We sell radio-control racing cars and parts under our own brand and have them made under contract. Our racers want a high-speed, standard-size RC servo for steering and throttle, sold as a set of two identical servos.

1. Volume: 25,000 sets a year.
2. Ratings at 6 V, each servo: 0.56 N·m at stall, and 60° in 0.11 s when running unloaded. Working load is 0.95 kg on a 20 mm horn.
3. Travel: 60° each way on normal pulses, adjustable to 90°. It must bear its own stall torque against the ends of travel.
4. Free play at the output: under 1°.
5. Car frame: four 4.2 mm holes on 48 × 10 mm. The body drops through a 41 × 20.5 mm opening in a 2 mm plate, and may be tilted on the way in. The output axis is 9.5 mm from the middle of the holes, toward the lead.
6. Room: 59 mm overall length, 33 mm below the mounting face, and 19 mm above it with the horn screw in but no horn.
7. Horns: standard 25-tooth spline, 5.9 mm across, with an M2.6 screw.
8. Receiver: 4.8 to 6 V, pulses of 1 to 2 ms every 20 ms, J-type plug, at least 250 mm of lead. No more than 2 A at stall.
9. Mass: at most 65 g each.
10. Track dust and splashes, but no immersion.
11. Owners must be able to open it with a screwdriver and change worn drive parts.
12. This is a premium product. Speed and feel sell it, but cost still counts against rival racing servos.
13. The maker has the usual shops and suppliers of the small-actuator trade: sheet metal, electronics assembly, plastics and rubber, die casting, small machining and gear cutting, powder metal, heat treatment, plating, springs, printing, and stock bearings and motors.

## Design

Heights are from the servo's base. Places along the case are from its middle, positive toward the lead.

**1. What the ratings ask**

The working load is 0.95 × 9.81 × 0.020 = 0.19 N·m, a third of stall. At stall a 20 mm horn pushes with 0.56 / 0.020 = 28 N. The speed is 60 / 0.11 = 545°/s, or 91 rpm.

**2. Motor and ratio are chosen together**

- Steering reverses constantly, so I take a brushed coreless motor, whose light bell winding reverses faster than an iron rotor. A brushless motor would need a three-phase bridge and cost more.
- The can is 16 × 18 mm and stands upright at -10.3. A 17 mm can would leave 0.7 mm of end wall and cut about 0.35 mm into the case screw columns.
- The motor gives 5.2 mN·m at stall behind lead and bridge, and I expect about 15,800 rpm against gear drag. At 174:1 and an estimated 65% efficiency, that is 5.2 × 174 × 0.65 = 590 mN·m and 15,800 / 174 = 91 rpm.
- At 150:1 stall falls to 0.51 N·m. At 200:1, 60° takes 0.127 s. Both miss, so the ratio has little freedom.

**3. Folding 174:1 into the case**

- Three meshes would need 5.6:1 each. An 11-tooth pinion then drives a 61-tooth wheel, which at module 0.4 is 24 mm across. The case is 17.8 mm wide inside.
- Four meshes on separate axes in line need 10.8 + 3 × 9.0 = 37.8 mm between the end axes. The room is 36.8 mm long.
- So four spur meshes fold back and forth: 12:48, 11:49, 11:34 and 13:41. Compound gears run on two 1.5 mm pins, at -1.3 and -10.3.
- The second gear sits above the motor on the same axis. A small tower on the gear deck bridges the motor pinion and holds the outer pin. The second wheel is a cup 3.5 mm deep that covers this tower, so the two share height.

**4. Teeth sized by load**

- Last mesh: 0.56 N·m / 8.2 mm = 68 N. It gets module 0.4, a 3.4 mm face and hardened steel on both sides.
- Third mesh: about 0.20 N·m / 6.8 mm = 29 N, on a 2.1 mm steel face.
- Second mesh: about 0.07 N·m / 7.35 mm = 10 N, so a brass wheel will do.
- First mesh: about 0.018 N·m / 7.2 mm = 2.5 N at motor speed, so the wheel is acetal, for quietness.
- At stall these forces bend the teeth by about 145, 100, 70 and 20 MPa (Lewis, form factor 0.35). Steel yields above 600, half-hard brass near 300, acetal near 65 cold; wear and warm acetal are to be tested.
- The first two meshes use module 0.3. Pinions have a positive profile shift, because 11 to 13 plain teeth would be undercut.
- Backlash is 0.04 mm in the metal meshes and 0.06 mm in the first, where the acetal grows when warm.

**5. Holding the output**

- A 6 × 10 × 3 ball bearing sits in the top case. A 5 × 8 × 2 sits inside the output gear, on a hollow deck spigot. This puts the lower support almost in the plane of the last mesh.
- With mesh and horn forces in the worst direction for each, the lower bearing takes about 65 + 30 = 95 N and the upper about 7 + 58 = 65 N.
- Three ribs brace the lower pedestal. They cut its free lever from 4.8 to 1.9 mm, and its bending stress from about 27 to 10 MPa.
- A 2 mm pin in the output gear meets a rib in the top case at 95° each way. Stall puts 0.56 / 0.0058 = 97 N on it. A rib rooted only in the roof would see over 200 MPa, so each also joins the side wall and has a curved buttress.

**6. Feedback at the output itself**

A 13 mm potentiometer hangs under the deck on the output axis. Its slit blade, 1.6 mm thick, springs into a 1.55 mm slot in the output gear, so the reading has no lash. A magnetic sensor would not wear, but it would need a second board, since the main one lies 20 mm below the deck.

**7. Three case parts, two sealed seams**

- Motor and potentiometer enter the middle case from below, and the gears from above. A two-part case would need a separate gear plate.
- Each seam is a 0.65 mm groove with a 0.8 mm nitrile cord, squeezed 19%. O-rings seal the output shaft and the four screws.
- Two moulded dowels line the top case up with the deck. One hole is a slot, so the two moulds' pitches need not match.

**8. Board and wires**

One 0.8 mm board lies in the bottom, with its small parts facing the cover. It carries a microcontroller and a four-transistor bridge. The motor's tabs solder straight into it. The flat lead leaves through a rubber grommet, and three thin wires run to the potentiometer with a loop of slack.

**Making, at 50,000 servos a year**

- Case parts: injection moulded PA6-GF30, drafted, with bosses, dowels and lips moulded in.
- Output gear: metal injection moulded 420 stainless, which gives teeth, spline and slot in one shot. It is then drilled, tapped, hardened, and ground at both bearing fits.
- Steel and brass gears: turned and hobbed. Compound pinions are case-hardened, and their turned-down teeth press into toothed holes in the wheels.
- First wheel: moulded acetal.
- Pin seats: turned brass.
- Seals and grommet: moulded nitrile.
- Motor insulator: die-cut fibre paper.
- Control board: FR4, with its parts reflowed.
- Bought: motor, potentiometer, bearings, pins, screws, O-rings, lead and plug.

**Assembly and service**

1. Press the compound gears together, the motor pinion onto its shaft, and the stop pin and lower bearing into the output gear.
2. Press the pins into the deck, and the seats, shaft ring and upper bearing into the top case.
3. Fit motor and potentiometer from below, then the wired board and the grommet.
4. Fit first, second, output and third gears in that order, because the third wheel overlaps the output wheel. Grease them.
5. Fit the upper seal and top case, then the lower seal and cover, and drive four long screws from below.
6. Store neutral and travel on a tester.

For service, the same four screws open the case. The bearings' inner rings push on by hand, so all gears but the motor pinion lift off.

**Check against the brief**

1. Volume: the processes suit it; capacity is not yet proven.
2. Stall torque 0.59 N·m calculated, 60° in 0.11 s calculated: both to be tested. The torque margin is 5% and rests on the efficiency estimate; the speed has none. If either falls short, the motor needs a stronger winding. Heating at 0.19 N·m is to be tested.
3. Travel: ±95° between stops, so there is room for 90°. The limit lies in a control program still to be written. Stop strength is to be worked out with wall and buttress, then tested.
4. Free play: teeth 0.43°, gear bores 0.21°, pin seats 0.06°, bearings 0.10°, in all 0.8° at nominal sizes. To be tested, since 0.05 mm of extra centre distance in the last mesh would add 0.25° and miss; the moulds must hold it to 0.03 mm.
5. Frame: 4.2 mm holes on 48 × 10 mm and axis at 9.5 mm, met. The body is 39.4 × 20.4 mm at its widest, so it passes at nominal size with only 0.1 mm to spare across; to be tested on moulded parts, and the base narrowed if they stick. Tilted 12° to pass the grommet, it needs 40.7 mm.
6. Room: met, with 53 of 59 mm length, 29.8 of 33 mm below and 16.4 of 19 mm above. The case screw heads stand 0.3 mm below the base.
7. Horn: 25 teeth, 5.9 mm across, tapped M2.6: met.
8. Supply: 1.6 A of 2 A at stall, met. At 4.8 V the 3.3 V regulator has 1.5 V to spare, met. The lead is at least 270 mm for the 250 asked and ends in a J-type plug, met. Reading the pulses rests on the program still to be written. Reversing from full speed could draw about 3 A, so the program must first brake the motor by shorting it through the bridge, which takes nothing from the receiver; to be tested.
9. Mass: about 55 g of the 65 allowed, of which the motor is 19 g. Met by estimate.
10. Dust and splashes: to be tested.
11. Service: met for the gears, open for the motor and its pinion. The output gear and the three compound gears are changed one by one. The motor pinion is pressed on the motor, and the motor and potentiometer are soldered, so an owner can't change these alone. A middle case with these three and the board ready fitted, and neutral and travel already stored, would therefore be sold as one spare, so a worn motor costs its owner a case and a board too; the buyer must say whether that will do. The horn must come off first. A socket screw there would need a hex key, so the horn screw is a cross-recessed M2.6 pan head. The case screws form their thread in plastic and will not stand endless reopening; if tests show too few, they need brass inserts.
12. Cost: not costed; the maker must price it against rival racing servos.

Weak spots still open:

- There is no clutch, so a crash loads the teeth directly. I have to ask the buyer whether the cars have a servo saver.
- The potentiometer track wears. Its rated life is to be set against the buyer's racing hours.
- The lower bearing is small for 95 N. If its static rating is lower, a larger one must go in.
- A held stall makes 9.6 W of heat, so the program must cut the drive after about 2 s. The winding's heating has yet to confirm that time.

design.py (build123d, millimetres) builds the pieces and their assembly, and ends with product, the parts list, where each made piece names the folder of its shop programs. Part 1 of 2:

FILE: design.py
"""A pair of standard-size high-speed radio-control servos: coreless motor, four spur meshes, ball-raced output.

A servo's own frame, which its three case parts share: Z along the output from the base, X along the case toward the lead, Y across.
"""
import math
from collections import namedtuple

from build123d import *


# Case
CASE_L, CASE_W, CASE_R = 39, 20, 1.3  # at the upper seam
WALL, INSIDE_R = 1.1, 0.3
DRAFT = 0.5
MOUTH = 0.3  # the lead-in of bores, seats, dowels and lips
LOWER_SEAM, UPPER_SEAM, SEAM_GAP = 2.5, 25.5, 0.65
COVER_TOP, MIDDLE_FOOT = LOWER_SEAM - SEAM_GAP / 2, LOWER_SEAM + SEAM_GAP / 2
MIDDLE_TOP, TOP_FOOT = UPPER_SEAM - SEAM_GAP / 2, UPPER_SEAM + SEAM_GAP / 2
SLOPE = math.tan(math.radians(DRAFT))
FLARE = (MIDDLE_TOP - MIDDLE_FOOT) * SLOPE  # the case widens by this a side toward its base
LAND_INSET = 0.9  # the land runs all round inside each seam, and bears on the next part's wall and columns
SEAL_CORD, SEAL_HUG = 0.8, 0.15  # the seal is moulded this much a side too small for its land; the seam squeezes it 19%, flush with the case
LIP_T, LIP_H, LIP_PLAY = 1, 0.8, 0.1
LIP_INSET = WALL + LIP_PLAY
DOWEL_X, DOWEL_Y, DOWEL_D, DOWEL_H, DOWEL_PLAY = 3.1, 8.1, 1.5, 2.5, 0.02  # two moulded dowels beside the last mesh line the top case up with the deck
DOWEL_BOSS_D, DOWEL_SLOT = 3.1, 0.2  # one hole is a slot across the case, so that the two moulds' pitches need not match
DOWELS = [(DOWEL_X, side * DOWEL_Y) for side in (1, -1)]
SCREW_X, SCREW_Y = 17.1, 7.6
COLUMN_R, COLUMN_FOOT_R, SCREW_CLEAR, SCREW_PILOT, PILOT_TOP = 2, 1.9, 2.2, 1.7, 33.8
SCREW_WAIST, SCREW_WAIST_Z = 2.1, (MIDDLE_FOOT + TOP_FOOT) / 2  # two core pins meet in each column
CORNERS = [(sx * SCREW_X, sy * SCREW_Y) for sx in (1, -1) for sy in (1, -1)]

# Top case
SHOULDER, END_H, SHOULDER_FROM, SHOULDER_TO, EDGE_R = 37.2, 35, -1, 15.5, 0.6
CROWN = 38
PLATE_FROM, PLATE_TO, PLATE_W, PLATE_LEAN = -0.4, 16.7, 16.6, 35
BLOCK_FROM, BLOCK_TO, BLOCK_W, BLOCK_LEAN = -14.6, -2.1, 14.6, 35
LABEL_RIM, LABEL_DEPTH = 0.8, 0.15
BOSS_FOOT_D, BOSS_TOP_D, BOSS_TOP, BOSS_DISH_D, BOSS_DISH = 13.6, 11.4, 39.8, 8.6, 0.3
LUG_Z, LUG_T, LUG_SPAN, LUG_W, LUG_R = 29.5, 2.5, 53, 18, 1
MOUNT_L, MOUNT_W, MOUNT_D, MOUNT_SLIT = 48, 10, 4.2, 1.6  # standard servo mounting, 48 x 10
RIB_T, RIB_ROOT_H, RIB_TIP_H, RIB_TIP = 1.4, 2, 0.6, 25.3
LUG_BLEND = 0.3  # on the upper edges and roots of lugs and ribs

# Bottom cover
FLOOR = 1
COVER_CHAMFER, NOTCH_Z, NOTCH_R, NOTCH_WALL = 0.9, 1, 2.05, 0.85
SCREW_RING_CORD, RING_POCKET_D, RING_POCKET_H = 0.5, 2.75, 0.65  # the ring is squeezed 25% against the screw's plain shank

# Gear train, 20 degree involute, 174:1, greased
PRESSURE_ANGLE, BACKLASH = 20, 0.02  # each tooth is this much thin
MOTOR_BACKLASH = 0.04  # the motor pinion's teeth are thinner, since the acetal wheel grows when warm
Gear = namedtuple("Gear", "module teeth shift width z backlash", defaults=[BACKLASH])  # z: the height of its underside in the servo
MOTOR_PINION = Gear(0.3, 12, 0.3, 1.8, 24.3, MOTOR_BACKLASH)
FIRST_WHEEL = Gear(0.3, 48, -0.3, 1.2, 24.65)
FIRST_PINION = Gear(0.3, 11, 0.4, 3.5, FIRST_WHEEL.z)
SECOND_WHEEL = Gear(0.3, 49, -0.4, 1.4, 26.3)
SECOND_PINION = Gear(0.4, 11, 0.4, 5, 29.8)
THIRD_WHEEL = Gear(0.4, 34, -0.4, 2.1, 32.2)
THIRD_PINION = Gear(0.4, 13, 0.3, 6.1, 28.2)
OUTPUT_WHEEL = Gear(0.4, 41, -0.3, 3.4, 28.2)
END_PLAY = 0.15  # of each shaft; with it all used up, wheels that overlap stay 0.3 apart
FIRST_STUB_D, SECOND_STUB_D, THIRD_STUB_D = 3.7, 4.9, 5.6  # a pinion's teeth are turned down to this where its wheel sits
FIRST_HOLE_D, SECOND_HOLE_D, THIRD_HOLE_D = 2.9, 3.8, 4.55  # the wheel's toothed hole, over its tips
STUB_PRESS, LEAD_IN = 0.03, 0.15  # the stub teeth carry the torque; each wheel is trapped between its pinion's shoulder and the case
MOTOR_PINION_BORE = 1.45  # the shaft's knurl cuts into it
CUP_D, CUP_BORE, CUP_DEPTH, CUP_ROOF = 9, 7.3, SECOND_PINION.z - SECOND_WHEEL.z, 1.8  # the second wheel's cup covers the tower
PIN_D, CENTRE_PIN_L, OUTER_PIN_L = 1.5, 13.5, 9.5
# Lost motion at the spline is 0.8 degree: teeth 0.43, gear bores 0.21, pin seats 0.06, bearings and their seats 0.1
GEAR_BORE, SEAT_BORE = 1.515, 1.51  # reamed; hardening moves so small a bore by 0.002
PIN_PRESS, TOWER_PRESS = 0.02, 0.01  # the pins are pressed in below, in brass and in nylon, and slide into their seats in the top case
SEAT_D, SEAT_L, SEAT_PRESS, SEAT_BOSS_D, SEAT_CHAMFER = 3, 2, 0.03, 5, 0.2  # brass seats, knurled outside and the same at both ends
CENTRE_PIN_Z, OUTER_PIN_Z, PIN_END_PLAY = 22.6, 27.15, 0.25
CENTRE_SEAT_Z = CENTRE_PIN_Z + CENTRE_PIN_L + PIN_END_PLAY - SEAT_L
OUTER_SEAT_Z = OUTER_PIN_Z + OUTER_PIN_L + PIN_END_PLAY - SEAT_L
OUTPUT_X = 9.5
CENTRE_X = OUTPUT_X - OUTPUT_WHEEL.module * (OUTPUT_WHEEL.teeth + THIRD_PINION.teeth) / 2
MOTOR_X = CENTRE_X - THIRD_WHEEL.module * (THIRD_WHEEL.teeth + SECOND_PINION.teeth) / 2

# Output
SPLINE_TEETH, SPLINE_D, SPLINE_ROOT_D = 25, 5.9, 5.4  # standard 25T servo spline
SPLINE_L, SPLINE_TOP, SPLINE_CHAMFER = 3.7, 43.7, 0.3
JOURNAL_D, HUB_D = 6, 6.8
UPPER_BEARING, UPPER_BEARING_Z = (6, 10, 3), 34.7  # MR106
LOWER_BEARING, LOWER_BEARING_Z = (5, 8, 2), OUTPUT_WHEEL.z  # MR85
NYLON_PRESS, STEEL_PRESS = 0.02, 0.006  # the outer rings are tight: the upper in the top case, the lower in the output gear
JOURNAL_PLAY, SPIGOT_PLAY = 0.005, 0.01  # the inner rings push on by hand, so that the gears can be changed
OUTPUT_L, JOURNAL_FROM = SPLINE_TOP - OUTPUT_WHEEL.z, UPPER_BEARING_Z - END_PLAY - OUTPUT_WHEEL.z
JOURNAL_TO = OUTPUT_L - SPLINE_L
BEARING_WALL, RELIEF_D, RELIEF_H = 1.2, 7, 0.2
SHAFT_RING_CORD, SHAFT_RING_POCKET_D, SHAFT_RING_POCKET_H, SHAFT_HOLE_D = 1, 7.6, 1.2, 6.3
SLOT_L, SLOT_W, SLOT_H = 4.4, 1.55, 2  # takes the potentiometer's blade
STOP_R, STOP_PIN_D, STOP_PIN_L, STOP_ANGLE, STOP_RIB_T, STOP_RIB_Z = 5.8, 2, 6, 95, 1.4, 32.1
BUTTRESS_R, BUTTRESS_FROM, BUTTRESS_TO = 6.1, 114, 132  # a curved wall backs each stop rib
HORN_THREAD, HORN_PITCH, HORN_CORE, HORN_THREAD_L, HORN_DRILL_L = 2.6, 0.45, 2.15, 6.3, 7.2  # M2.6 horn screw
HORN_SCREW_L, HORN_HEAD_D, HORN_HEAD_H, HORN_GAP = 6, 4.5, 1.7, 0.5  # the screw is only parked until a horn is fitted
HORN_ARM = 20

# Deck
DECK_Z, DECK_UNDER = 24.4, 23.3
TOWER_D, TOWER_STEP, TOWER_NECK_D, TOWER_TOP, TOWER_ROOF, TOWER_GAP = 6.8, 27.3, 4.4, 29.75, 26.35, 0.27
PEDESTAL_D, SHAFT_WAY_D = 5.9, 3.2
BRACE_T, BRACE_TOP = 1, 27.3  # three ribs brace the pedestal against 95 N from the last mesh and the horn
BULKHEAD_X, BULKHEAD_T = -1.55, 1.2
LEDGE_X, LEDGE_Y, LEDGE_T, LEDGE_PLAY = 11.5, 7, 1.2, 0.1

# Motor, potentiometer and board
MOTOR_D, MOTOR_L, MOTOR_FACE, MOTOR_PILOT_D, MOTOR_PILOT_H, MOTOR_SHAFT_D = 16, 18, 22, 5, 1, 1.5
MOTOR_BORE_D, MOTOR_BORE_TOP_D = MOTOR_PILOT_D + 0.03, MOTOR_PILOT_D - 0.05  # this drafted bore is snug on the pilot, and sets the first mesh's centres
MOTOR_CAN_T, MOTOR_FRONT, MOTOR_REAR, MAGNET_D, MAGNET_L, AIR_GAP = 0.9, 3, 1, 12, 11, 0.2
MOTOR_SCREW_Y, MOTOR_SCREW_D, MOTOR_SCREW_L, MOTOR_TAPPED, MOTOR_PAD_W = 5.5, 1.6, 4, 2.5, 4
TAB_Y, TAB_W, TAB_T, TAB_L, TAB_HOLE_D = 6.3, 1, 0.3, 2, 1.3
INSULATOR_T, INSULATOR_HOLE_D, INSULATOR_EAR_D = 0.25, 1.5, 4.8  # covers the motor's rear face, which stands 0.7 clear of the board
POT_D, POT_H, POT_BUSH_D, POT_BUSH_H, POT_SHAFT_D = 13, 5.5, 4, 2, 3
POT_BLADE_T, POT_SLIT_W, POT_SLIT_L = 1.6, 0.4, 6.5  # the slit blade springs in the output gear's slot, so the feedback has no lash
POT_EAR_T, POT_SCREW_AT, POT_SCREW_L, POT_BOSS_D = 0.8, (2.6, 5.6), 5, 4
POT_LUGS, POT_LUG_L = [(OUTPUT_X + k * 2.5, -4.5) for k in (-1, 0, 1)], 2
BOARD_Z, BOARD_T, BOARD_FROM, BOARD_TO, BOARD_W, BOARD_CORNER = 2.5, 0.8, -17.3, 13.5, 15.6, 3.8
LEAD_HOLES = [(7.6, k * 2.4) for k in (1, 0, -1)]  # signal, plus, ground
POT_HOLES = [(x - 2.5, -5.4) for x, y in POT_LUGS]
CAPACITOR_HOLES = [(1.8, 5), (3.8, 5)]
LEAD_HOLE_D, POT_HOLE_D = 0.8, 0.7

# Lead
WIRE_D, WIRE_PITCH, LEAD_Z = 1.1, 1.15, 4.1
POT_WIRE_D, POT_WIRE_BEND, POT_LOOP_Y = 0.7, 2.3, 3.5
NOSE_X, NOSE_L, NOSE_W, NOSE_H, NOSE_TIP_W, NOSE_TIP_H, NOSE_R = CASE_L / 2 + FLARE, 5.8, 6, 3.6, 5.2, 3.2, 1
NECK_L, NECK_W, NECK_H, NECK_R = WALL + 0.05, 5.2, 2 * (LEAD_Z - MIDDLE_FOOT), 0.6
NECK_SQUEEZE, WIRE_GRIP, WIRE_WEB = 0.3, 0.1, 0.5  # the case squeezes the neck 20% onto the lead
FLANGE_W, FLANGE_H, FLANGE_T = 7.2, 3.6, 1
PLUG_L, PLUG_W, PLUG_T, PLUG_PITCH = 14, 7.9, 2.7, 2.54  # J-type servo plug
CASE_SCREW_D, CASE_SCREW_L, CASE_THREAD_L, CASE_HEAD_D, CASE_HEAD_H = 2, 30, 10, 3.5, 1.3  # JIS pan head

LYING = [(0, 0, 0), (55.6, -0.4, -2.85)]
AXIS_H = CASE_W / 2 + FLARE

UP = (Align.CENTER, Align.CENTER, Align.MIN)
DOWN = (Align.CENTER, Align.CENTER, Align.MAX)


def level(z):
    return Plane.XY.offset(z)


def polar(r, degrees):
    return r * math.cos(math.radians(degrees)), r * math.sin(math.radians(degrees))


def tip_d(gear):
    return gear.module * (gear.teeth + 2 + 2 * gear.shift)


def root_d(gear):
    return gear.module * (gear.teeth - 2.5 + 2 * gear.shift)


def half_tooth(gear, r):
    """Half the angle that a tooth takes at radius r, in degrees."""
    a = math.radians(PRESSURE_ANGLE)
    pitch_r = gear.module * gear.teeth / 2
    thick = gear.module * (math.pi / 2 + 2 * gear.shift * math.tan(a)) - gear.backlash
    b = math.acos(min(1, pitch_r * math.cos(a) / r))
    return math.degrees(thick / (2 * pitch_r) + math.tan(a) - a - math.tan(b) + b)


def toothed(gear):
    """A gear's outline, with a tooth on +X."""
    low, high, step = root_d(gear) / 2, tip_d(gear) / 2, 360 / gear.teeth
    flank = [(r, half_tooth(gear, r)) for r in (low, (low + high) / 2, high)]
    rising, falling = [polar(r, -half) for r, half in flank], [polar(r, half) for r, half in reversed(flank)]
    with BuildLine() as tooth:
        ThreePointArc(*rising)
        ThreePointArc(rising[-1], (high, 0), falling[0])
        ThreePointArc(*falling)
        ThreePointArc(falling[-1], polar(low, step / 2), polar(low, step - flank[0][1]))
    with BuildSketch() as outline:
        add(Face(Wire([edge.rotate(Axis.Z, k * step) for k in range(gear.teeth) for edge in tooth.edges()])))
    return outline.sketch


def stub_corners(pinion, hole_d, stub_d):
    """Points round the toothed hole that grips a pinion's stub teeth: three up each flank, one on each tip."""
    low, high, step = hole_d / 2, (stub_d - STUB_PRESS) / 2, 360 / pinion.teeth
    flank = [(r, half_tooth(pinion, r) - math.degrees(STUB_PRESS / 8 / r)) for r in (low, (low + high) / 2, high)]
    tooth = [*((r, -half) for r, half in flank), (high, 0), *reversed(flank)]
    return [polar(r, k * step + a) for k in range(pinion.teeth) for r, a in tooth]


def stub_hole(pinion, hole_d, stub_d, z=0):
    points = stub_corners(pinion, hole_d, stub_d)
    with BuildSketch(level(z)) as hole:
        with BuildLine():
            for k in range(0, len(points), 7):
                for first in (0, 2, 4):
                    ThreePointArc(*points[k + first:k + first + 3])
                RadiusArc(points[k + 6], points[(k + 7) % len(points)], -hole_d / 2)
        make_face()
    return hole.sketch


def drafted(sketch, height, angle=DRAFT):
    """A sketch extruded along Z by height; it narrows on the way by angle a side."""
    with BuildPart() as part:
        extrude(sketch, abs(height), dir=(0, 0, math.copysign(1, height)))
        walls = part.faces().filter_by(lambda f: abs(f.normal_at().Z) < 0.5)
    neutral = Plane(origin=sketch.faces()[0].center(), z_dir=(0, 0, height))
    return Part([solid.draft([f for f in solid.faces() if f in walls], neutral, angle) for solid in part.solids()])


def plan(z, grow=0.0):
    """The case's outline at height z, larger by grow a side than at the upper seam."""
    with BuildSketch(level(z)) as outline:
        RectangleRounded(CASE_L + 2 * grow, CASE_W + 2 * grow, CASE_R + grow)
    return outline.sketch


def room(z, grow, column_r, corner_r=0.4):
    """The room between the walls and the four corner columns at height z."""
    side = 8
    with BuildSketch(level(z)) as outline:
        Rectangle(CASE_L - 2 * WALL + 2 * grow, CASE_W - 2 * WALL + 2 * grow)
        with GridLocations(2 * (SCREW_X - column_r) + side, 2 * (SCREW_Y - column_r) + side, 2, 2):
            RectangleRounded(side, side, column_r, mode=Mode.SUBTRACT)
        ends, sides = outline.vertices().group_by(Axis.X), outline.vertices().group_by(Axis.Y)
        fillet(ends[0] + ends[-1] + sides[0] + sides[-1], corner_r)
    return outline.sketch


def well(z, grow, column_r, dowels=()):
    """The room inside a seam's land."""
    with BuildSketch(level(z)) as outline:
        Rectangle(CASE_L + 2 * (grow - LIP_INSET - LIP_T), CASE_W + 2 * (grow - LIP_INSET - LIP_T))
        with Locations(*CORNERS):
            Circle(column_r, mode=Mode.SUBTRACT)
        for spot in dowels:
            with Locations(spot):
                Circle(DOWEL_BOSS_D / 2, mode=Mode.SUBTRACT)
        fillet(outline.vertices(), 0.5)
    return outline.sketch


def edges_at(part, z):
    return part.edges().filter_by(lambda e: abs(e.bounding_box().min.Z - z) < 0.01 and e.bounding_box().size.Z < 0.01)


def lips(z, grow, spans):
    """The lips that guide a case part in between the side walls of the next; spans: from and to, along X."""
    with BuildPart() as part:
        with BuildSketch(level(z)):
            for x0, x1 in spans:
                with Locations(((x0 + x1) / 2, 0)):
                    with GridLocations(0, CASE_W - 2 * (LIP_INSET - grow) - LIP_T, 1, 2):
                        SlotOverall(x1 - x0, LIP_T)
        extrude(amount=LIP_H)
        chamfer(part.edges().group_by(Axis.Z)[-1], MOUTH)
    return part.part


def roof_line(inset):
    """The top case's side view, on Plane.XZ: both shoulders fall toward the ends."""
    end, over = CASE_L / 2, 2
    fall_far, fall_near = (SHOULDER - END_H) / (end + SHOULDER_FROM), (SHOULDER - END_H) / (end - SHOULDER_TO)
    with BuildSketch(Plane.XZ) as outline:
        Polygon((-end - over, 0), (end + over, 0), (end + over, END_H - over * fall_near), (SHOULDER_TO, SHOULDER),
                (SHOULDER_FROM, SHOULDER), (-end - over, END_H - over * fall_far), align=None)
        if inset:
            offset(amount=-inset, kind=Kind.INTERSECTION)
    return outline.sketch


def pad(x0, x1, width, lean0, lean1, inset=0.0):
    """A raised pad on the top case, from x0 to x1 at the crown; its ends lean outward by lean0 and lean1."""
    depth, side = 4, 4 * math.tan(math.radians(2))
    out0, out1 = (math.tan(math.radians(a)) for a in (lean0, lean1))
    x0 += inset * (math.hypot(1, out0) - out0)
    x1 -= inset * (math.hypot(1, out1) - out1)
    with BuildPart() as part:
        with BuildSketch(level(CROWN - inset)):
            with Locations(((x0 + x1) / 2, 0)):
                Rectangle(x1 - x0, width - 2 * inset)
        with BuildSketch(level(CROWN - inset - depth)):
            with Locations(((x0 + x1 + depth * (out1 - out0)) / 2, 0)):
                Rectangle(x1 - x0 + depth * (out0 + out1), width - 2 * inset + 2 * side)
        loft(ruled=True)
        if not inset:
            fillet(part.edges().filter_by(lambda e: e.center().Z > CROWN - depth + 0.1), 0.3)
    return part.part


def top_room():
    """The gear room in the top case, without its bosses."""
    with BuildPart() as part:
        extrude(roof_line(WALL), CASE_W, both=True)
        add(pad(PLATE_FROM, PLATE_TO, PLATE_W, 2, PLATE_LEAN, WALL + 0.1))
        add(pad(BLOCK_FROM, BLOCK_TO, BLOCK_W, BLOCK_LEAN, 2, WALL + 0.1))
        add(drafted(room(TOP_FOOT, 0, COLUMN_R), CROWN - TOP_FOOT), mode=Mode.INTERSECT)
    return part.part


def stop_ribs():
    """The two ribs that the stop pin meets, each from the bearing boss out to a side wall, with its buttress."""
    with BuildSketch(level(STOP_RIB_Z)) as outline:
        for side in (1, -1):
            with Locations(Location((OUTPUT_X, 0), side * STOP_ANGLE)):
                with Locations((STOP_R - 0.6, side * (STOP_PIN_D + STOP_RIB_T) / 2)):
                    RectangleRounded(4.2, STOP_RIB_T - 0.04, 0.3, align=(Align.MIN, Align.CENTER))
            with BuildLine(mode=Mode.PRIVATE):
                spine = CenterArc((OUTPUT_X, 0), BUTTRESS_R, side * BUTTRESS_FROM, side * (BUTTRESS_TO - BUTTRESS_FROM))
            SlotArc(spine, STOP_RIB_T - 0.04)
    return outline.sketch


def dowel_bosses():
    """The two bosses on the top case's side walls that take the dowels."""
    with BuildSketch(level(TOP_FOOT)) as outline:
        with Locations(DOWELS[0]):
            Circle(DOWEL_BOSS_D / 2)
            Rectangle(DOWEL_BOSS_D, CASE_W / 2 - WALL / 2 - DOWEL_Y, align=(Align.CENTER, Align.MIN))
        mirror(about=Plane.XZ)
    return outline.sketch


def lugs():
    """Both lugs as one plate, with their slit holes and ribs."""
    lug_top, root = LUG_Z + LUG_T, CASE_L / 2 - 0.5
    with BuildPart() as part:
        with BuildSketch(level(LUG_Z)):
            RectangleRounded(LUG_SPAN, LUG_W, LUG_R)
        extrude(amount=LUG_T)
        fillet(edges_at(part, lug_top), LUG_BLEND)
        with BuildSketch(level(LUG_Z)):
            with GridLocations(MOUNT_L, MOUNT_W, 2, 2):
                Circle(MOUNT_D / 2)
            with GridLocations(LUG_SPAN, MOUNT_W, 2, 2):
                Rectangle(LUG_SPAN - MOUNT_L, MOUNT_SLIT)
        extrude(amount=LUG_T, mode=Mode.SUBTRACT)
        with BuildSketch(Plane.XZ):
            Polygon((-RIB_TIP, lug_top), (RIB_TIP, lug_top), (RIB_TIP, lug_top + RIB_TIP_H), (root, lug_top + RIB_ROOT_H),
                    (-root, lug_top + RIB_ROOT_H), (-RIB_TIP, lug_top + RIB_TIP_H), align=None)
        extrude(amount=RIB_T / 2, both=True)
        flanks = part.edges().filter_by(lambda e: abs(abs(e.center().Y) - RIB_T / 2) < 0.01 and e.length > RIB_ROOT_H)
        fillet(flanks.filter_by(lambda e: e.center().Z > lug_top + 0.01), LUG_BLEND)
        # Coves where the lugs meet the case
        with BuildSketch(Plane.XZ):
            with Locations((0, lug_top)):
                Rectangle(CASE_L + 2 * LUG_BLEND, LUG_BLEND, align=(Align.CENTER, Align.MIN))
            with Locations(*[(side * (CASE_L / 2 + LUG_BLEND), lug_top + LUG_BLEND) for side in (1, -1)]):
                Circle(LUG_BLEND, mode=Mode.SUBTRACT)
        extrude(amount=LUG_W / 2 - 1.5 * LUG_BLEND, both=True)
    return part.part


def make_top_case():
    bearing_top = UPPER_BEARING_Z + UPPER_BEARING[2]
    grow = (LUG_Z - TOP_FOOT) * SLOPE
    with BuildPart() as part:
        # Shell, widest under the lugs
        add(drafted(plan(LUG_Z, grow), CROWN - LUG_Z))
        extrude(roof_line(0), CASE_W, both=True, mode=Mode.INTERSECT)
        roof = part.faces().filter_by(lambda f: f.normal_at().Z > 0.5)
        fillet([e for e in roof.edges() if abs(e.center().Y) > 1 or abs(e.center().X) > CASE_L / 2 - 1], EDGE_R)
        add(drafted(plan(LUG_Z, grow), TOP_FOOT - LUG_Z))
        # Plate, label block and output boss
        add(pad(PLATE_FROM, PLATE_TO, PLATE_W, 20, PLATE_LEAN))
        add(pad(BLOCK_FROM, BLOCK_TO, BLOCK_W, BLOCK_LEAN, 2))
        with BuildSketch(level(CROWN)):
            with Locations(((BLOCK_FROM + BLOCK_TO) / 2, 0)):
                RectangleRounded(BLOCK_TO - BLOCK_FROM - 2 * LABEL_RIM, BLOCK_W - 2 * LABEL_RIM, 0.5)
        extrude(amount=-LABEL_DEPTH, mode=Mode.SUBTRACT)
        with Locations((OUTPUT_X, 0, CROWN)):
            Cone(BOSS_FOOT_D / 2, BOSS_TOP_D / 2, BOSS_TOP - CROWN, align=UP)
        fillet(part.edges().group_by(Axis.Z)[-1], 0.4)
        add(lugs())
        # Gear room, bosses for bearing, pins and dowels, and stops
        add(top_room(), mode=Mode.SUBTRACT)
        with Locations((OUTPUT_X, 0, UPPER_BEARING_Z)):
            Cone(UPPER_BEARING[1] / 2 + BEARING_WALL, UPPER_BEARING[1] / 2 + BEARING_WALL + 0.05, SHOULDER - UPPER_BEARING_Z, align=UP)
        for x, foot in ((CENTRE_X, CENTRE_SEAT_Z), (MOTOR_X, OUTER_SEAT_Z)):
            with Locations((x, 0, foot)):
                Cone(SEAT_BOSS_D / 2, SEAT_BOSS_D / 2 + 0.05, SHOULDER - 0.3 - foot, align=UP)
                Cylinder(SEAT_D / 2, SEAT_L, align=UP, mode=Mode.SUBTRACT)
                Cone(SEAT_D / 2 + MOUTH, SEAT_D / 2, MOUTH, align=UP, mode=Mode.SUBTRACT)
        add(drafted(dowel_bosses(), SHOULDER - 0.3 - TOP_FOOT, -DRAFT))
        add(drafted(stop_ribs(), SHOULDER - 0.3 - STOP_RIB_Z, -DRAFT))
        # Seats of the bearing and the shaft ring, and the dish round the output
        with BuildSketch(Plane.XZ):
            with Locations((OUTPUT_X, 0)):
                seat, ring, hole = (UPPER_BEARING[1] - NYLON_PRESS) / 2, SHAFT_RING_POCKET_D / 2, SHAFT_HOLE_D / 2
                Polygon((0, UPPER_BEARING_Z), (seat + MOUTH, UPPER_BEARING_Z), (seat, UPPER_BEARING_Z + MOUTH), (seat, bearing_top), (ring + MOUTH, bearing_top),
                        (ring, bearing_top + MOUTH), (ring, bearing_top + SHAFT_RING_POCKET_H), (hole, bearing_top + SHAFT_RING_POCKET_H),
                        (hole, BOSS_TOP - BOSS_DISH), (BOSS_DISH_D / 2 - BOSS_DISH, BOSS_TOP - BOSS_DISH), (BOSS_DISH_D / 2, BOSS_TOP), (0, BOSS_TOP), align=None)
        revolve(axis=Axis((OUTPUT_X, 0, 0), (0, 0, 1)), mode=Mode.SUBTRACT)
        # Pilot holes for the case screws
        with Locations(*[(x, y, TOP_FOOT) for x, y in CORNERS]):
            Cone(SCREW_PILOT / 2, SCREW_PILOT / 2 - 0.08, PILOT_TOP - TOP_FOOT, align=UP, mode=Mode.SUBTRACT)
            Cone(SCREW_PILOT / 2 + 0.2, SCREW_PILOT / 2, 0.4, align=UP, mode=Mode.SUBTRACT)
        # Dowel holes, which run on to core their bosses
        r = (DOWEL_D + DOWEL_PLAY) / 2
        with BuildSketch(level(TOP_FOOT), mode=Mode.PRIVATE) as holes:
            with Locations(DOWELS[0]):
                Circle(r)
            with Locations(DOWELS[1]):
                SlotCenterToCenter(DOWEL_SLOT, 2 * r, rotation=90)
        add(drafted(holes.sketch, SHOULDER - WALL - TOP_FOOT), mode=Mode.SUBTRACT)
        with Locations(*[(x, y, TOP_FOOT) for x, y in DOWELS]):
            Cone(r + MOUTH, r - MOUTH, 2 * MOUTH, align=UP, mode=Mode.SUBTRACT)
    return part.part


def grommet_notch():
    """The notch in the middle case's end wall that holds the grommet's neck."""
    with BuildPart() as part:
        with Locations((CASE_L / 2, 0, MIDDLE_FOOT)):
            Box(4 * WALL, NECK_W, NECK_H, align=UP)
        fillet(part.edges().filter_by(Axis.X).group_by(Axis.Z)[-1], NECK_R)
    return part.part


def make_middle_case():
    board_top, seat_top = BOARD_Z + BOARD_T, CENTRE_PIN_Z + SEAT_L
    with BuildPart() as part:
        # Shell, with the land, lips and dowels for the top case
        add(drafted(plan(MIDDLE_FOOT, FLARE), MIDDLE_TOP - MIDDLE_FOOT))
        extrude(plan(MIDDLE_TOP, -LAND_INSET), SEAM_GAP)
        extrude(well(DECK_Z, 0, COLUMN_R, DOWELS), TOP_FOOT - DECK_Z, mode=Mode.SUBTRACT)
        fillet(edges_at(part, DECK_Z), INSIDE_R)
        end, gap = SCREW_X - COLUMN_R - LIP_PLAY, DOWEL_BOSS_D / 2 + 2 * LIP_PLAY
        add(lips(TOP_FOOT, 0, [(-end, DOWEL_X - gap), (DOWEL_X + gap, end)]))
        with Locations(*[(x, y, TOP_FOOT) for x, y in DOWELS]):
            Cone(DOWEL_D / 2, DOWEL_D / 2 - DOWEL_H * SLOPE, DOWEL_H, align=UP)
        chamfer(part.edges().group_by(Axis.Z)[-1], MOUTH)
        add(drafted(room(MIDDLE_FOOT, FLARE, COLUMN_FOOT_R, 0.55), DECK_UNDER - MIDDLE_FOOT), mode=Mode.SUBTRACT)
        fillet(edges_at(part, DECK_UNDER), INSIDE_R)
        # Under the deck: bulkhead of the motor pocket, ribs over the board, motor pad, potentiometer boss
        with BuildSketch(level(DECK_UNDER), mode=Mode.PRIVATE) as ribs:
            with Locations((BULKHEAD_X, 0)):
                Rectangle(BULKHEAD_T, CASE_W - WALL)
            for side in (1, -1):
                with Locations((LEDGE_X, side * (LEDGE_Y + CASE_W / 2 - WALL / 2) / 2)):
                    Rectangle(LEDGE_T, CASE_W / 2 - WALL / 2 - LEDGE_Y)
        add(drafted(ribs.sketch, board_top - DECK_UNDER))
        with BuildSketch(level(MOTOR_FACE)):
            with Locations((MOTOR_X, 0)):
                Circle(TOWER_D / 2 + 0.2)
                SlotCenterToCenter(2 * MOTOR_SCREW_Y, MOTOR_PAD_W, rotation=90)
            with Locations((CENTRE_X, 0)):
                Circle(SEAT_BOSS_D / 2)
        extrude(amount=DECK_UNDER - MOTOR_FACE)
        ear_top = DECK_UNDER - POT_H + POT_EAR_T
        with Locations((*POT_SCREW_AT, ear_top)):
            Cone(POT_BOSS_D / 2, POT_BOSS_D / 2 + 0.08, DECK_UNDER - ear_top, align=UP)
        # On the deck: the tower for the outer pin, cut back for the first wheel
        with Locations((MOTOR_X, 0, DECK_Z)):
            Cone(TOWER_D / 2, TOWER_D / 2 - 0.05, TOWER_STEP - DECK_Z, align=UP)
        with Locations((MOTOR_X, 0, TOWER_STEP)):
            Cone(TOWER_NECK_D / 2, TOWER_NECK_D / 2 - 0.05, TOWER_TOP - TOWER_STEP, align=UP)
        with Locations((CENTRE_X, 0, DECK_Z)):
            sweep_r = tip_d(FIRST_WHEEL) / 2 + TOWER_GAP
            Cone(sweep_r - 0.05, sweep_r, TOWER_TOP - DECK_Z, align=UP, mode=Mode.SUBTRACT)
            Cylinder(SEAT_BOSS_D / 2, seat_top - DECK_Z, align=UP)
        # Pedestal and spigot for the lower bearing
        with Locations((OUTPUT_X, 0, DECK_Z)):
            Cone(PEDESTAL_D / 2 + 0.05, PEDESTAL_D / 2, LOWER_BEARING_Z - DECK_Z, align=UP)
            Cylinder((LOWER_BEARING[0] - SPIGOT_PLAY) / 2, LOWER_BEARING_Z + LOWER_BEARING[2] - DECK_Z, align=UP)
        chamfer(part.edges().group_by(Axis.Z)[-1], MOUTH)
        reach = CASE_W / 2 - LIP_INSET - LIP_T / 2
        for angle in (-90, 0, 90):
            with BuildSketch(Plane(origin=(OUTPUT_X, 0, 0), x_dir=(*polar(1, angle), 0), z_dir=(*polar(1, angle - 90), 0))):
                Polygon((0, DECK_Z), (reach, DECK_Z), (reach, TOP_FOOT - 0.1), (PEDESTAL_D / 2 + 1, BRACE_TOP), (0, BRACE_TOP), align=None)
            extrude(amount=BRACE_T / 2, both=True)
        # Holes
        with Locations((OUTPUT_X, 0, DECK_UNDER)):
            Cone(SHAFT_WAY_D / 2 + 0.07, SHAFT_WAY_D / 2, 7, align=UP, mode=Mode.SUBTRACT)
            Cylinder(POT_BUSH_D / 2 + 0.03, POT_BUSH_H + 0.2, align=UP, mode=Mode.SUBTRACT)
            Cone(POT_BUSH_D / 2 + 0.33, POT_BUSH_D / 2 + 0.03, 0.3, align=UP, mode=Mode.SUBTRACT)
        with Locations((MOTOR_X, 0, MOTOR_FACE)):
            Cone(MOTOR_BORE_D / 2, MOTOR_BORE_TOP_D / 2, TOWER_ROOF - MOTOR_FACE, align=UP, mode=Mode.SUBTRACT)
            Cone(MOTOR_BORE_D / 2 + MOUTH, MOTOR_BORE_D / 2 - MOUTH, 2 * MOUTH, align=UP, mode=Mode.SUBTRACT)
            with GridLocations(0, 2 * MOTOR_SCREW_Y, 1, 2):
                Cylinder(MOTOR_SCREW_D / 2 + 0.1, DECK_Z - MOTOR_FACE, align=UP, mode=Mode.SUBTRACT)
        for x, top, d, depth in ((MOTOR_X, TOWER_TOP, PIN_D - TOWER_PRESS, TOWER_TOP - OUTER_PIN_Z), (CENTRE_X, seat_top, SEAT_D, SEAT_L)):
            with Locations((x, 0, top)):
                Cylinder(d / 2, depth, align=DOWN, mode=Mode.SUBTRACT)
                Cone(d / 2, d / 2 + MOUTH, MOUTH, align=DOWN, mode=Mode.SUBTRACT)
        with Locations((*POT_SCREW_AT, ear_top)):
            Cylinder(SCREW_PILOT / 2, POT_SCREW_L - POT_EAR_T + 0.6, align=UP, mode=Mode.SUBTRACT)
        with Locations(*[(x, y, SCREW_WAIST_Z) for x, y in CORNERS]):
            Cone(SCREW_WAIST / 2, SCREW_WAIST / 2 + 0.11, TOP_FOOT - SCREW_WAIST_Z, align=UP, mode=Mode.SUBTRACT)
            Cone(SCREW_WAIST / 2 + 0.11, SCREW_WAIST / 2, SCREW_WAIST_Z - MIDDLE_FOOT, align=DOWN, mode=Mode.SUBTRACT)
        add(grommet_notch(), mode=Mode.SUBTRACT)
    return part.part


def make_bottom_cover():
    with BuildPart() as part:
        add(drafted(plan(COVER_TOP, FLARE), -COVER_TOP, 2 * DRAFT))
        chamfer(part.edges().group_by(Axis.Z)[0], COVER_CHAMFER)
        extrude(plan(COVER_TOP, FLARE - LAND_INSET), SEAM_GAP)
        # Tray, lips, and ledges under the board
        extrude(well(FLOOR, FLARE, NOTCH_R + NOTCH_WALL), MIDDLE_FOOT - FLOOR, mode=Mode.SUBTRACT)
        fillet(edges_at(part, FLOOR), INSIDE_R)
        extrude(well(COVER_TOP, FLARE, COLUMN_FOOT_R), SEAM_GAP, mode=Mode.SUBTRACT)
        lip_y, end = CASE_W / 2 + FLARE - LIP_INSET - LIP_T, SCREW_X - COLUMN_FOOT_R - 2 * LIP_PLAY
        gap = LEDGE_T / 2 + 2 * LIP_PLAY
        add(lips(MIDDLE_FOOT, FLARE, [(-end, BULKHEAD_X - gap), (BULKHEAD_X + gap, LEDGE_X - gap), (LEDGE_X + gap, end)]))
        with BuildSketch(level(FLOOR)):
            with Locations(*[(x, side * (LEDGE_Y + lip_y + 0.2) / 2) for x in (BULKHEAD_X, LEDGE_X) for side in (1, -1)]):
                Rectangle(LEDGE_T, lip_y + 0.2 - LEDGE_Y)
        extrude(amount=BOARD_Z - LEDGE_PLAY - FLOOR)
        # Corner notches for the screw heads, with pockets for their rings
        side = 8
        with BuildSketch():
            with GridLocations(2 * (SCREW_X - NOTCH_R) + side, 2 * (SCREW_Y - NOTCH_R) + side, 2, 2):
                RectangleRounded(side, side, NOTCH_R)
        extrude(amount=NOTCH_Z, mode=Mode.SUBTRACT)
        with Locations(*[(x, y, NOTCH_Z) for x, y in CORNERS]):
            Cylinder(RING_POCKET_D / 2, RING_POCKET_H, align=UP, mode=Mode.SUBTRACT)
            Cylinder(SCREW_CLEAR / 2, MIDDLE_FOOT - NOTCH_Z, align=UP, mode=Mode.SUBTRACT)
    return part.part


def spline_corners():
    step = 360 / SPLINE_TEETH
    tooth = ((SPLINE_ROOT_D, -0.42), (SPLINE_D, -0.1), (SPLINE_D, 0.1), (SPLINE_ROOT_D, 0.42))
    return [polar(d / 2, (k + share) * step) for k in range(SPLINE_TEETH) for d, share in tooth]


def lead_in(d, z, side, size=LEAD_IN):
    """The section that a chamfer takes off diameter d, at the upper (side 1) or lower (-1) end z."""
    with BuildSketch(Plane.XZ) as section:
        Polygon(*[(d / 2 - size, z), (d / 2 + 0.1, z - side * (size + 0.1)), (d / 2 + 0.1, z)][::side], align=None)
    return section.sketch


def output_blank(stock=0.0):
    """The output gear without its drilled holes; stock is what grinding takes a side off the journal and out of the bearing seat."""
    journal_r, seat_r, seat_l = (JOURNAL_D - JOURNAL_PLAY) / 2 + stock, (LOWER_BEARING[1] - STEEL_PRESS) / 2 - stock, LOWER_BEARING[2]
    with BuildPart() as part:
        # Wheel, hub and journal
        extrude(toothed(OUTPUT_WHEEL), OUTPUT_WHEEL.width)
        with BuildSketch(Plane.XZ):
            Polygon((0, JOURNAL_TO), (SPLINE_D / 2, JOURNAL_TO), (journal_r, JOURNAL_TO - MOUTH), (journal_r, JOURNAL_FROM),
                    (HUB_D / 2, JOURNAL_FROM), (HUB_D / 2, OUTPUT_WHEEL.width), (0, OUTPUT_WHEEL.width), align=None)
        revolve(axis=Axis.Z)
        # Spline
        with BuildSketch(level(JOURNAL_TO)):
            Polygon(*spline_corners(), align=None)
        extrude(amount=SPLINE_L)
        revolve(lead_in(SPLINE_D, OUTPUT_L, 1, SPLINE_CHAMFER), Axis.Z, mode=Mode.SUBTRACT)
        # Seat of the lower bearing, and drive slot with its funnel
        Cylinder(seat_r, seat_l, align=UP, mode=Mode.SUBTRACT)
        Cone(seat_r + stock + MOUTH, seat_r, stock + MOUTH, align=UP, mode=Mode.SUBTRACT)
        Cylinder(RELIEF_D / 2, seat_l + RELIEF_H, align=UP, mode=Mode.SUBTRACT)
        with BuildSketch(level(seat_l + RELIEF_H)):
            SlotOverall(SLOT_L, SLOT_W)
        extrude(amount=SLOT_H, mode=Mode.SUBTRACT)
        chamfer(edges_at(part, seat_l + RELIEF_H).filter_by(lambda e: e.length < 2 * SLOT_L), MOUTH)
    return part.part


def make_output_gear():
    with BuildPart() as part:
        add(output_blank())
        # Tapped hole for the horn screw, and hole for the stop pin
        with BuildSketch(Plane.XZ):
            top, core, thread = OUTPUT_L, HORN_CORE / 2, HORN_THREAD / 2
            Polygon((0, top), (thread + 0.2, top), (thread, top - 0.2), (thread, top - HORN_THREAD_L), (core, top - HORN_THREAD_L),
                    (core, top - HORN_DRILL_L), (0, top - HORN_DRILL_L - core / math.tan(math.radians(59))), align=None)
        revolve(axis=Axis.Z, mode=Mode.SUBTRACT)
        with Locations((STOP_R, 0)):
            Cylinder(STOP_PIN_D / 2, OUTPUT_WHEEL.width, align=UP, mode=Mode.SUBTRACT)
        with Locations((STOP_R, 0, OUTPUT_WHEEL.width)):
            Cone(STOP_PIN_D / 2, STOP_PIN_D / 2 + MOUTH, MOUTH, align=DOWN, mode=Mode.SUBTRACT)
    return part.part


def pin_bore(d, length, mouths):
    """The section of a bore from z = 0 to length, countersunk at the heights in mouths."""
    low, high = (MOUTH * (z in mouths) for z in (0, length))
    corners = [(0, 0), (d / 2 + low, 0), (d / 2, low), (d / 2, length - high), (d / 2 + high, length), (0, length)]
    with BuildSketch(Plane.XZ) as section:
        Polygon(*dict.fromkeys(corners), align=None)
    return section.sketch


def pinion(gear, stub_d, stub_l, mouth_z=0):
    """A pinion that runs on a pin, which enters at mouth_z; from z = 0 to stub_l, where its wheel sits, its teeth are turned down to stub_d."""
    with BuildPart() as part:
        extrude(toothed(gear), gear.width)
        with BuildSketch():
            Circle(tip_d(gear))
            Circle(stub_d / 2, mode=Mode.SUBTRACT)
        extrude(amount=stub_l, mode=Mode.SUBTRACT)
        revolve(lead_in(stub_d, 0, -1), Axis.Z, mode=Mode.SUBTRACT)
        revolve(lead_in(tip_d(gear), gear.width, 1), Axis.Z, mode=Mode.SUBTRACT)
        revolve(pin_bore(GEAR_BORE, gear.width, [mouth_z]), Axis.Z, mode=Mode.SUBTRACT)
    return part.part


def make_first_pinion():
    return pinion(FIRST_PINION, FIRST_STUB_D, FIRST_WHEEL.width)


def make_second_pinion():
    return pinion(SECOND_PINION, SECOND_STUB_D, CUP_ROOF)


def make_third_pinion():
    return pinion(THIRD_PINION, THIRD_STUB_D, THIRD_WHEEL.width, THIRD_PINION.width)


def make_motor_pinion():
    with BuildPart() as part:
        extrude(toothed(MOTOR_PINION), MOTOR_PINION.width)
        revolve(lead_in(tip_d(MOTOR_PINION), MOTOR_PINION.width, 1), Axis.Z, mode=Mode.SUBTRACT)
        Cylinder(MOTOR_PINION_BORE / 2, MOTOR_PINION.width, align=UP, mode=Mode.SUBTRACT)
    return part.part


def make_first_wheel():
    with BuildPart() as part:
        extrude(toothed(FIRST_WHEEL), FIRST_WHEEL.width)
        extrude(stub_hole(FIRST_PINION, FIRST_HOLE_D, FIRST_STUB_D), FIRST_WHEEL.width, mode=Mode.SUBTRACT)
    return part.part


def make_second_wheel():
    with BuildPart() as part:
        extrude(toothed(SECOND_WHEEL), SECOND_WHEEL.width)
        Cylinder(CUP_D / 2, CUP_DEPTH + CUP_ROOF, align=UP)
        chamfer(part.edges().group_by(Axis.Z)[-1], 2 * LEAD_IN)
        Cylinder(CUP_BORE / 2, CUP_DEPTH, align=UP, mode=Mode.SUBTRACT)
        extrude(stub_hole(SECOND_PINION, SECOND_HOLE_D, SECOND_STUB_D, CUP_DEPTH), CUP_ROOF, mode=Mode.SUBTRACT)
    return part.part


def make_third_wheel():
    with BuildPart() as part:
        extrude(toothed(THIRD_WHEEL), THIRD_WHEEL.width)
        extrude(stub_hole(THIRD_PINION, THIRD_HOLE_D, THIRD_STUB_D), THIRD_WHEEL.width, mode=Mode.SUBTRACT)
    return part.part


def brass_seat(bore):
    with BuildPart() as part:
        Cylinder((SEAT_D + SEAT_PRESS) / 2, SEAT_L, align=UP)
        chamfer(part.edges().filter_by(GeomType.CIRCLE), SEAT_CHAMFER)
        revolve(pin_bore(bore, SEAT_L, [0, SEAT_L]), Axis.Z, mode=Mode.SUBTRACT)
    return part.part


def make_pin_seat():
    return brass_seat(SEAT_BORE)


def make_deck_seat():
    return brass_seat(PIN_D - PIN_PRESS)


def wire_way():
    """The way through the grommet, which has the flat lead's section and grips it; at the grommet's inner end."""
    with BuildSketch(Plane.YZ.offset(-NECK_L - FLANGE_T)) as outline:
        with GridLocations(WIRE_PITCH, 0, 3, 1):
            Circle((WIRE_D - WIRE_GRIP) / 2)
        Rectangle(2 * WIRE_PITCH, WIRE_WEB)
    return outline.sketch


def make_grommet():
    """The lead runs along X; the nose bears on the case at x = 0."""
    with BuildPart() as part:
        for x, width, height in ((0, NOSE_W, NOSE_H), (NOSE_L, NOSE_TIP_W, NOSE_TIP_H)):
            with BuildSketch(Plane.YZ.offset(x)):
                RectangleRounded(width, height, NOSE_R)
        loft()
        # Neck, larger than its notch, and inner flange, flush with it below
        with BuildSketch(Plane.YZ):
            RectangleRounded(NECK_W + NECK_SQUEEZE, NECK_H + NECK_SQUEEZE, NECK_R)
        extrude(amount=-NECK_L)
        with BuildSketch(Plane.YZ.offset(-NECK_L)):
            with Locations((0, (FLANGE_H - NECK_H - NECK_SQUEEZE) / 2)):
                RectangleRounded(FLANGE_W, FLANGE_H, NECK_R)
        extrude(amount=-FLANGE_T)
        extrude(wire_way(), FLANGE_T + NECK_L + NOSE_L, mode=Mode.SUBTRACT)
    return part.part


def case_seal(grow):
    """A round cord, moulded to the outline of its seam."""
    path = plan(0, grow - LAND_INSET + SEAL_CORD / 2 - SEAL_HUG).wire()
    with BuildPart() as part:
        with BuildSketch(Plane(origin=path @ 0, z_dir=path % 0)):
            Circle(SEAL_CORD / 2)
        sweep(path=path)
    return part.part


def make_upper_seal():
    return case_seal(0)


def make_lower_seal():
    return case_seal(FLARE)


def insulator_outline():
    """The motor's rear face, with an ear round each solder tab."""
    with BuildSketch() as outline:
        Circle(MOTOR_D / 2)
        with GridLocations(0, 2 * TAB_Y, 1, 2):
            Circle(INSULATOR_EAR_D / 2)
    return outline.sketch


def make_motor_insulator():
    with BuildPart() as part:
        extrude(insulator_outline(), INSULATOR_T)
        with GridLocations(0, 2 * TAB_Y, 1, 2):
            Cylinder(INSULATOR_HOLE_D / 2, INSULATOR_T, align=UP, mode=Mode.SUBTRACT)
    return part.part


def board_corners():
    """The board's outline. It lies with its parts toward the bottom cover, so its Y is the servo's -Y."""
    half = BOARD_W / 2
    return [(BOARD_TO, -half), (BOARD_TO, half), (BOARD_FROM + BOARD_CORNER, half), (BOARD_FROM, half - BOARD_CORNER),
            (BOARD_FROM, BOARD_CORNER - half), (BOARD_FROM + BOARD_CORNER, -half)]


def make_control_board():
    with BuildPart() as part:
        with BuildSketch():
            Polygon(*board_corners(), align=None)
            with Locations((MOTOR_X, TAB_Y), (MOTOR_X, -TAB_Y)):
                Circle(TAB_HOLE_D / 2, mode=Mode.SUBTRACT)
            for holes, d in ((LEAD_HOLES + CAPACITOR_HOLES, LEAD_HOLE_D), (POT_HOLES, POT_HOLE_D)):
                with Locations(*[(x, -y) for x, y in holes]):
                    Circle(d / 2, mode=Mode.SUBTRACT)
        extrude(amount=BOARD_T)
    return part.part


# Bought parts

def make_motor():
    """Can, pilot, fixed magnet and solder tabs; the mounting face is at z = 0."""
    with BuildPart() as part:
        Cylinder(MOTOR_D / 2, MOTOR_L, align=DOWN)
        Cylinder(MOTOR_PILOT_D / 2, MOTOR_PILOT_H, align=UP)
        chamfer(part.edges().filter_by(GeomType.CIRCLE).filter_by(lambda e: e.radius > MOTOR_PILOT_D or e.center().Z > 0.5), 0.3)
        with Locations((0, TAB_Y, -MOTOR_L), (0, -TAB_Y, -MOTOR_L)):
            Box(TAB_W, TAB_T, TAB_L, align=DOWN)
        with GridLocations(0, 2 * MOTOR_SCREW_Y, 1, 2):
            Cylinder(MOTOR_SCREW_D / 2, MOTOR_TAPPED, align=DOWN, mode=Mode.SUBTRACT)
        with Locations((0, 0, -MOTOR_FRONT)):
            Cylinder(MOTOR_D / 2 - MOTOR_CAN_T, MOTOR_L - MOTOR_FRONT - MOTOR_REAR, align=DOWN, mode=Mode.SUBTRACT)
            Cylinder(MAGNET_D / 2, MAGNET_L, align=DOWN)
        with Locations((0, 0, MOTOR_PILOT_H)):
            Cylinder(MOTOR_SHAFT_D / 2 + 0.02, MOTOR_PILOT_H + MOTOR_FRONT + MAGNET_L, align=DOWN, mode=Mode.SUBTRACT)
    return part.part


def make_motor_rotor():
    """Shaft, commutator, and the bell-shaped winding that turns between magnet and can."""
    rim, floor, rear = -MOTOR_FRONT - 2 * AIR_GAP, -MOTOR_FRONT - MAGNET_L - AIR_GAP, MOTOR_REAR - MOTOR_L + 0.05
    tip = MOTOR_PINION.z + MOTOR_PINION.width - MOTOR_FACE
    shaft, inner, outer = MOTOR_SHAFT_D / 2, MAGNET_D / 2 + AIR_GAP, MOTOR_D / 2 - MOTOR_CAN_T - AIR_GAP
    with BuildPart() as part:
        with BuildSketch(Plane.XZ):
            Polygon((0, rear), (2 * shaft, rear), (2 * shaft, floor - 1), (outer, floor - 1), (outer, rim), (inner, rim), (inner, floor), (shaft, floor),
                    (shaft, tip), (0, tip), align=None)
        revolve(axis=Axis.Z)
        chamfer(part.edges().group_by(Axis.Z)[-1], LEAD_IN)
    return part.part

def make_potentiometer():
    """Body, bush, screw ear and three lugs; the mounting face is at z = 0."""
    ear = (POT_SCREW_AT[0] - OUTPUT_X, POT_SCREW_AT[1])
    with BuildPart() as part:
        Cylinder(POT_D / 2, POT_H, align=DOWN)
        Cylinder(POT_BUSH_D / 2, POT_BUSH_H, align=UP)
        with BuildSketch(level(-POT_H)):
            SlotCenterPoint((ear[0] * 0.6, ear[1] * 0.6), ear, POT_BOSS_D)
            with Locations(ear):
                Circle(SCREW_CLEAR / 2, mode=Mode.SUBTRACT)
        extrude(amount=POT_EAR_T)
        with Locations(*[(x - OUTPUT_X, y, -POT_H) for x, y in POT_LUGS]):
            Box(1, 0.3, POT_LUG_L, align=DOWN)
        with Locations((0, 0, POT_BUSH_H)):
            Cylinder(POT_SHAFT_D / 2 + 0.02, POT_H, align=DOWN, mode=Mode.SUBTRACT)
    return part.part


def make_potentiometer_shaft():
    blade = LOWER_BEARING_Z + LOWER_BEARING[2] - DECK_UNDER
    with BuildPart() as part:
        with Locations((0, 0, POT_BUSH_H - POT_H + 0.05)):
            Cylinder(POT_SHAFT_D / 2, blade + SLOT_H + POT_H - POT_BUSH_H - 0.05, align=UP)
        with Locations((0, POT_BLADE_T, blade), (0, -POT_BLADE_T, blade)):
            Box(2 * POT_SHAFT_D, POT_BLADE_T, SLOT_H, align=UP, mode=Mode.SUBTRACT)
        chamfer(part.edges().group_by(Axis.Z)[-1].filter_by(Axis.X), MOUTH)
        with Locations((0, 0, blade + SLOT_H)):
            Box(2 * POT_SHAFT_D, POT_SLIT_W, POT_SLIT_L, align=DOWN, mode=Mode.SUBTRACT)
    return part.part


def bearing_ring(size, outer):
    bore, outside, width = size
    section = (outside - bore) / 2
    with BuildPart() as part:
        with BuildSketch():
            Circle(outside / 2 if outer else bore / 2 + 0.32 * section)
            Circle(bore / 2 + 0.32 * section + 0.05 if outer else bore / 2, mode=Mode.SUBTRACT)
        extrude(amount=width)
        chamfer(part.edges().filter_by(GeomType.CIRCLE).filter_by(lambda e: abs(2 * e.radius - (outside if outer else bore)) < 0.01), 0.15)
    return part.part


def make_upper_bearing_outer():
    return bearing_ring(UPPER_BEARING, True)


def make_upper_bearing_inner():
    return bearing_ring(UPPER_BEARING, False)


def make_lower_bearing_outer():
    return bearing_ring(LOWER_BEARING, True)


def make_lower_bearing_inner():
    return bearing_ring(LOWER_BEARING, False)


def pin(d, length):
    with BuildPart() as part:
        Cylinder(d / 2, length, align=UP)
        chamfer(part.edges().filter_by(GeomType.CIRCLE), d / 10)
    return part.part


def make_centre_pin():
    return pin(PIN_D, CENTRE_PIN_L)


def make_outer_pin():
    return pin(PIN_D, OUTER_PIN_L)


def make_stop_pin():
    return pin(STOP_PIN_D, STOP_PIN_L)


def pan_screw(d, length, head_d, head_h):
    """A pan head screw with a cross recess; its head bears at z = 0."""
    with BuildPart() as part:
        Cylinder(head_d / 2, head_h, align=UP)
        fillet(part.edges().group_by(Axis.Z)[-1], 0.6 * head_h)
        Cylinder(d / 2, length, align=DOWN)
        chamfer(part.edges().group_by(Axis.Z)[0], 0.12 * d)
        with BuildSketch(level(head_h)):
            Rectangle(0.55 * head_d, 0.14 * head_d)
            Rectangle(0.14 * head_d, 0.55 * head_d)
        extrude(amount=-0.7 * head_h, mode=Mode.SUBTRACT)
    return part.part


def make_case_screw():
    return pan_screw(CASE_SCREW_D, CASE_SCREW_L, CASE_HEAD_D, CASE_HEAD_H)


def make_potentiometer_screw():
    return pan_screw(CASE_SCREW_D, POT_SCREW_L, CASE_HEAD_D, CASE_HEAD_H)


def make_motor_screw():
    return pan_screw(MOTOR_SCREW_D, MOTOR_SCREW_L, 3.2, 1.3)


def make_horn_screw():
    return pan_screw(HORN_THREAD, HORN_SCREW_L, HORN_HEAD_D, HORN_HEAD_H)


def o_ring(bore, cord):
    with BuildPart() as part:
        Torus((bore + cord) / 2, cord / 2)
    return part.part


def make_shaft_ring():
    return o_ring(JOURNAL_D, SHAFT_RING_CORD)  # squeezed 20% against the journal


def make_screw_ring():
    return o_ring(CASE_SCREW_D, SCREW_RING_CORD)


def make_plug():
    """The wires enter at x = 0; the key runs beside the signal contact."""
    with BuildPart() as part:
        Box(PLUG_L, PLUG_W, PLUG_T, align=(Align.MIN, Align.CENTER, Align.CENTER))
        with Locations((PLUG_L, PLUG_W / 2, (PLUG_T - 0.8) / 2)):
            Box(PLUG_L - 4, 1.2, 0.8, align=(Align.MAX, Align.MIN, Align.CENTER))
        for x, size, depth in ((0, 1.8, 1), (PLUG_L, 1, -6)):
            with BuildSketch(Plane.YZ.offset(x)):
                with GridLocations(PLUG_PITCH, 0, 3, 1):
                    Rectangle(size, size)
            extrude(amount=depth, mode=Mode.SUBTRACT)
        with Locations((PLUG_L - 5, 0, PLUG_T / 2)):
            with GridLocations(0, PLUG_PITCH, 1, 3):
                Box(3, 1.5, 0.5, align=DOWN, mode=Mode.SUBTRACT)
    return part.part


SERVOS = [Location((x, y, AXIS_H), (0, 0, turn)) * Location(Plane(origin=(0, 0, 0), x_dir=(0, 1, 0), z_dir=(1, 0, 0))) for x, y, turn in LYING]
LEADS = [
    [(3.7, 30, 9.6, 40), (5.5, 34.5, 7.5, 120), (12, 36.2, 5, 205), (21, 39.2, 3.5, 175), (30.5, 44.6, 2.5, 85), (38.7, 51, 3, 65), (44, 57, 4, 40), (44, 64, 5, 5),
     (40.5, 73, 5, -10), (36, 85, 5, -20), (32, 97, 4, -25), (27, 110, 3, 0),
     (12, 122, 2, 60), (-8, 120, 1, 90), (-16, 132, 1, 90), (-4, 145, 1, 90), (30, 147, 1, 90), (60, 147, 1, 90)],
    [(63.3, 31.5, 10, 45), (66.7, 42, 10, 45), (71.3, 55.3, 10, 40), (76.5, 67.4, 10, 40), (81.8, 74, 10, 55), (91, 79.8, 10, 70), (99.2, 86, 10, 70),
     (112, 99, 7, 80), (125, 112, 3, 90), (133, 129, 1, 90), (122, 142, 1, 90), (102, 136, 1, 90), (88, 122, 1, 90), (70, 118, 1, 90), (52, 126, 1, 90),
     (34, 134, 1, 90)],
]
PLUGS = [Location((85, 147, PLUG_T / 2), (0, 0, 0)), Location((10, 134, PLUG_T / 2), (0, 0, 180))]


def each(*places):
    """These places of a servo's own frame, in both servos."""
    return [servo * place for servo in SERVOS for place in places]


def at(x, y, z=0.0, turn=0.0, flip=False):
    return Location((x, y, z), (180 if flip else 0, 0, turn))


def point(servo, x, y, z):
    return [round(v, 3) for v in (servo * Pos(x, y, z)).position]


def way(servo, x, y, z):
    return [round(v, 5) for v in (servo * Pos(x, y, z)).position - servo.position]


def wires(servo, route, plug):
    """One servo's cables: the three wires of the lead from board to plug, and the three to the potentiometer."""
    board_top, inner_end, outer_end = BOARD_Z + BOARD_T, NOSE_X - NECK_L - FLANGE_T, NOSE_X + NOSE_L
    stations = [Vector(point(servo, outer_end, 0, LEAD_Z)), *(Vector(p[:3]) for p in route), plug.position]
    into_plug = (plug * Pos(1, 0, 0)).position - plug.position
    cables = []
    for side, colour, hole in zip((1, 0, -1), ("#f2ecd0", "#d8202a", "black"), LEAD_HOLES):
        y = side * WIRE_PITCH
        inside = [((*hole, board_top), (0, 0, 1)), ((hole[0] + 3.7, (hole[1] + y) / 2, board_top + 3.7), (1, 0, 0)), ((inner_end, y, LEAD_Z), (1, 0, 0)), ((outer_end, y, LEAD_Z), (1, 0, 0))]
        through = [["frame", point(servo, *p), way(servo, *d)] for p, d in inside]
        spots = [Vector(through[-1][1])]
        for before, here, after, (*_, roll) in zip(stations, stations[1:], stations[2:], route):
            along = ((here - before).normalized() + (after - here).normalized()).normalized()
            left = Vector(0, 0, 1).cross(along).normalized()
            across = along.cross(left) * math.cos(math.radians(roll)) + left * math.sin(math.radians(roll))
            spots.append(here + across * y)
        spots.append((plug * Pos(1, side * PLUG_PITCH, 0)).position)
        for before, here, after in zip(spots, spots[1:], spots[2:]):
            along = ((here - before).normalized() + (after - here).normalized()).normalized()
            through.append(["frame", [round(v, 2) for v in here], [round(v, 3) for v in along]])
        through.append(["frame", list(spots[-1]), list(into_plug)])
        cables.append({"d": WIRE_D, "finish": f"{colour} plastic", "through": through})
    for colour, lug, hole in zip(("#d8202a", "yellow", "black"), POT_LUGS, POT_HOLES):
        # Each has a loop of slack, so that it is soldered, and the board is lifted, outside the case
        (x0, y0), (x, y), tip, r = hole, lug, DECK_UNDER - POT_H - POT_LUG_L, POT_WIRE_BEND
        loop = [((x0, y0, board_top), (0, 0, 1)), ((x0, y0, tip - 4 * r), (0, 0, 1)), ((x0, y0 + r, tip - 3 * r), (0, 1, 0)), ((x, POT_LOOP_Y, tip - 3 * r), (0, 1, 0)),
                ((x, POT_LOOP_Y + r, tip - 2 * r), (0, 0, 1)), ((x, POT_LOOP_Y, tip - r), (0, -1, 0)), ((x, y + r, tip - r), (0, -1, 0)), ((x, y, tip), (0, 0, 1))]
        cables.append({"d": POT_WIRE_D, "finish": f"{colour} plastic", "through": [["frame", point(servo, *p), way(servo, *d)] for p, d in loop]})
    return cables
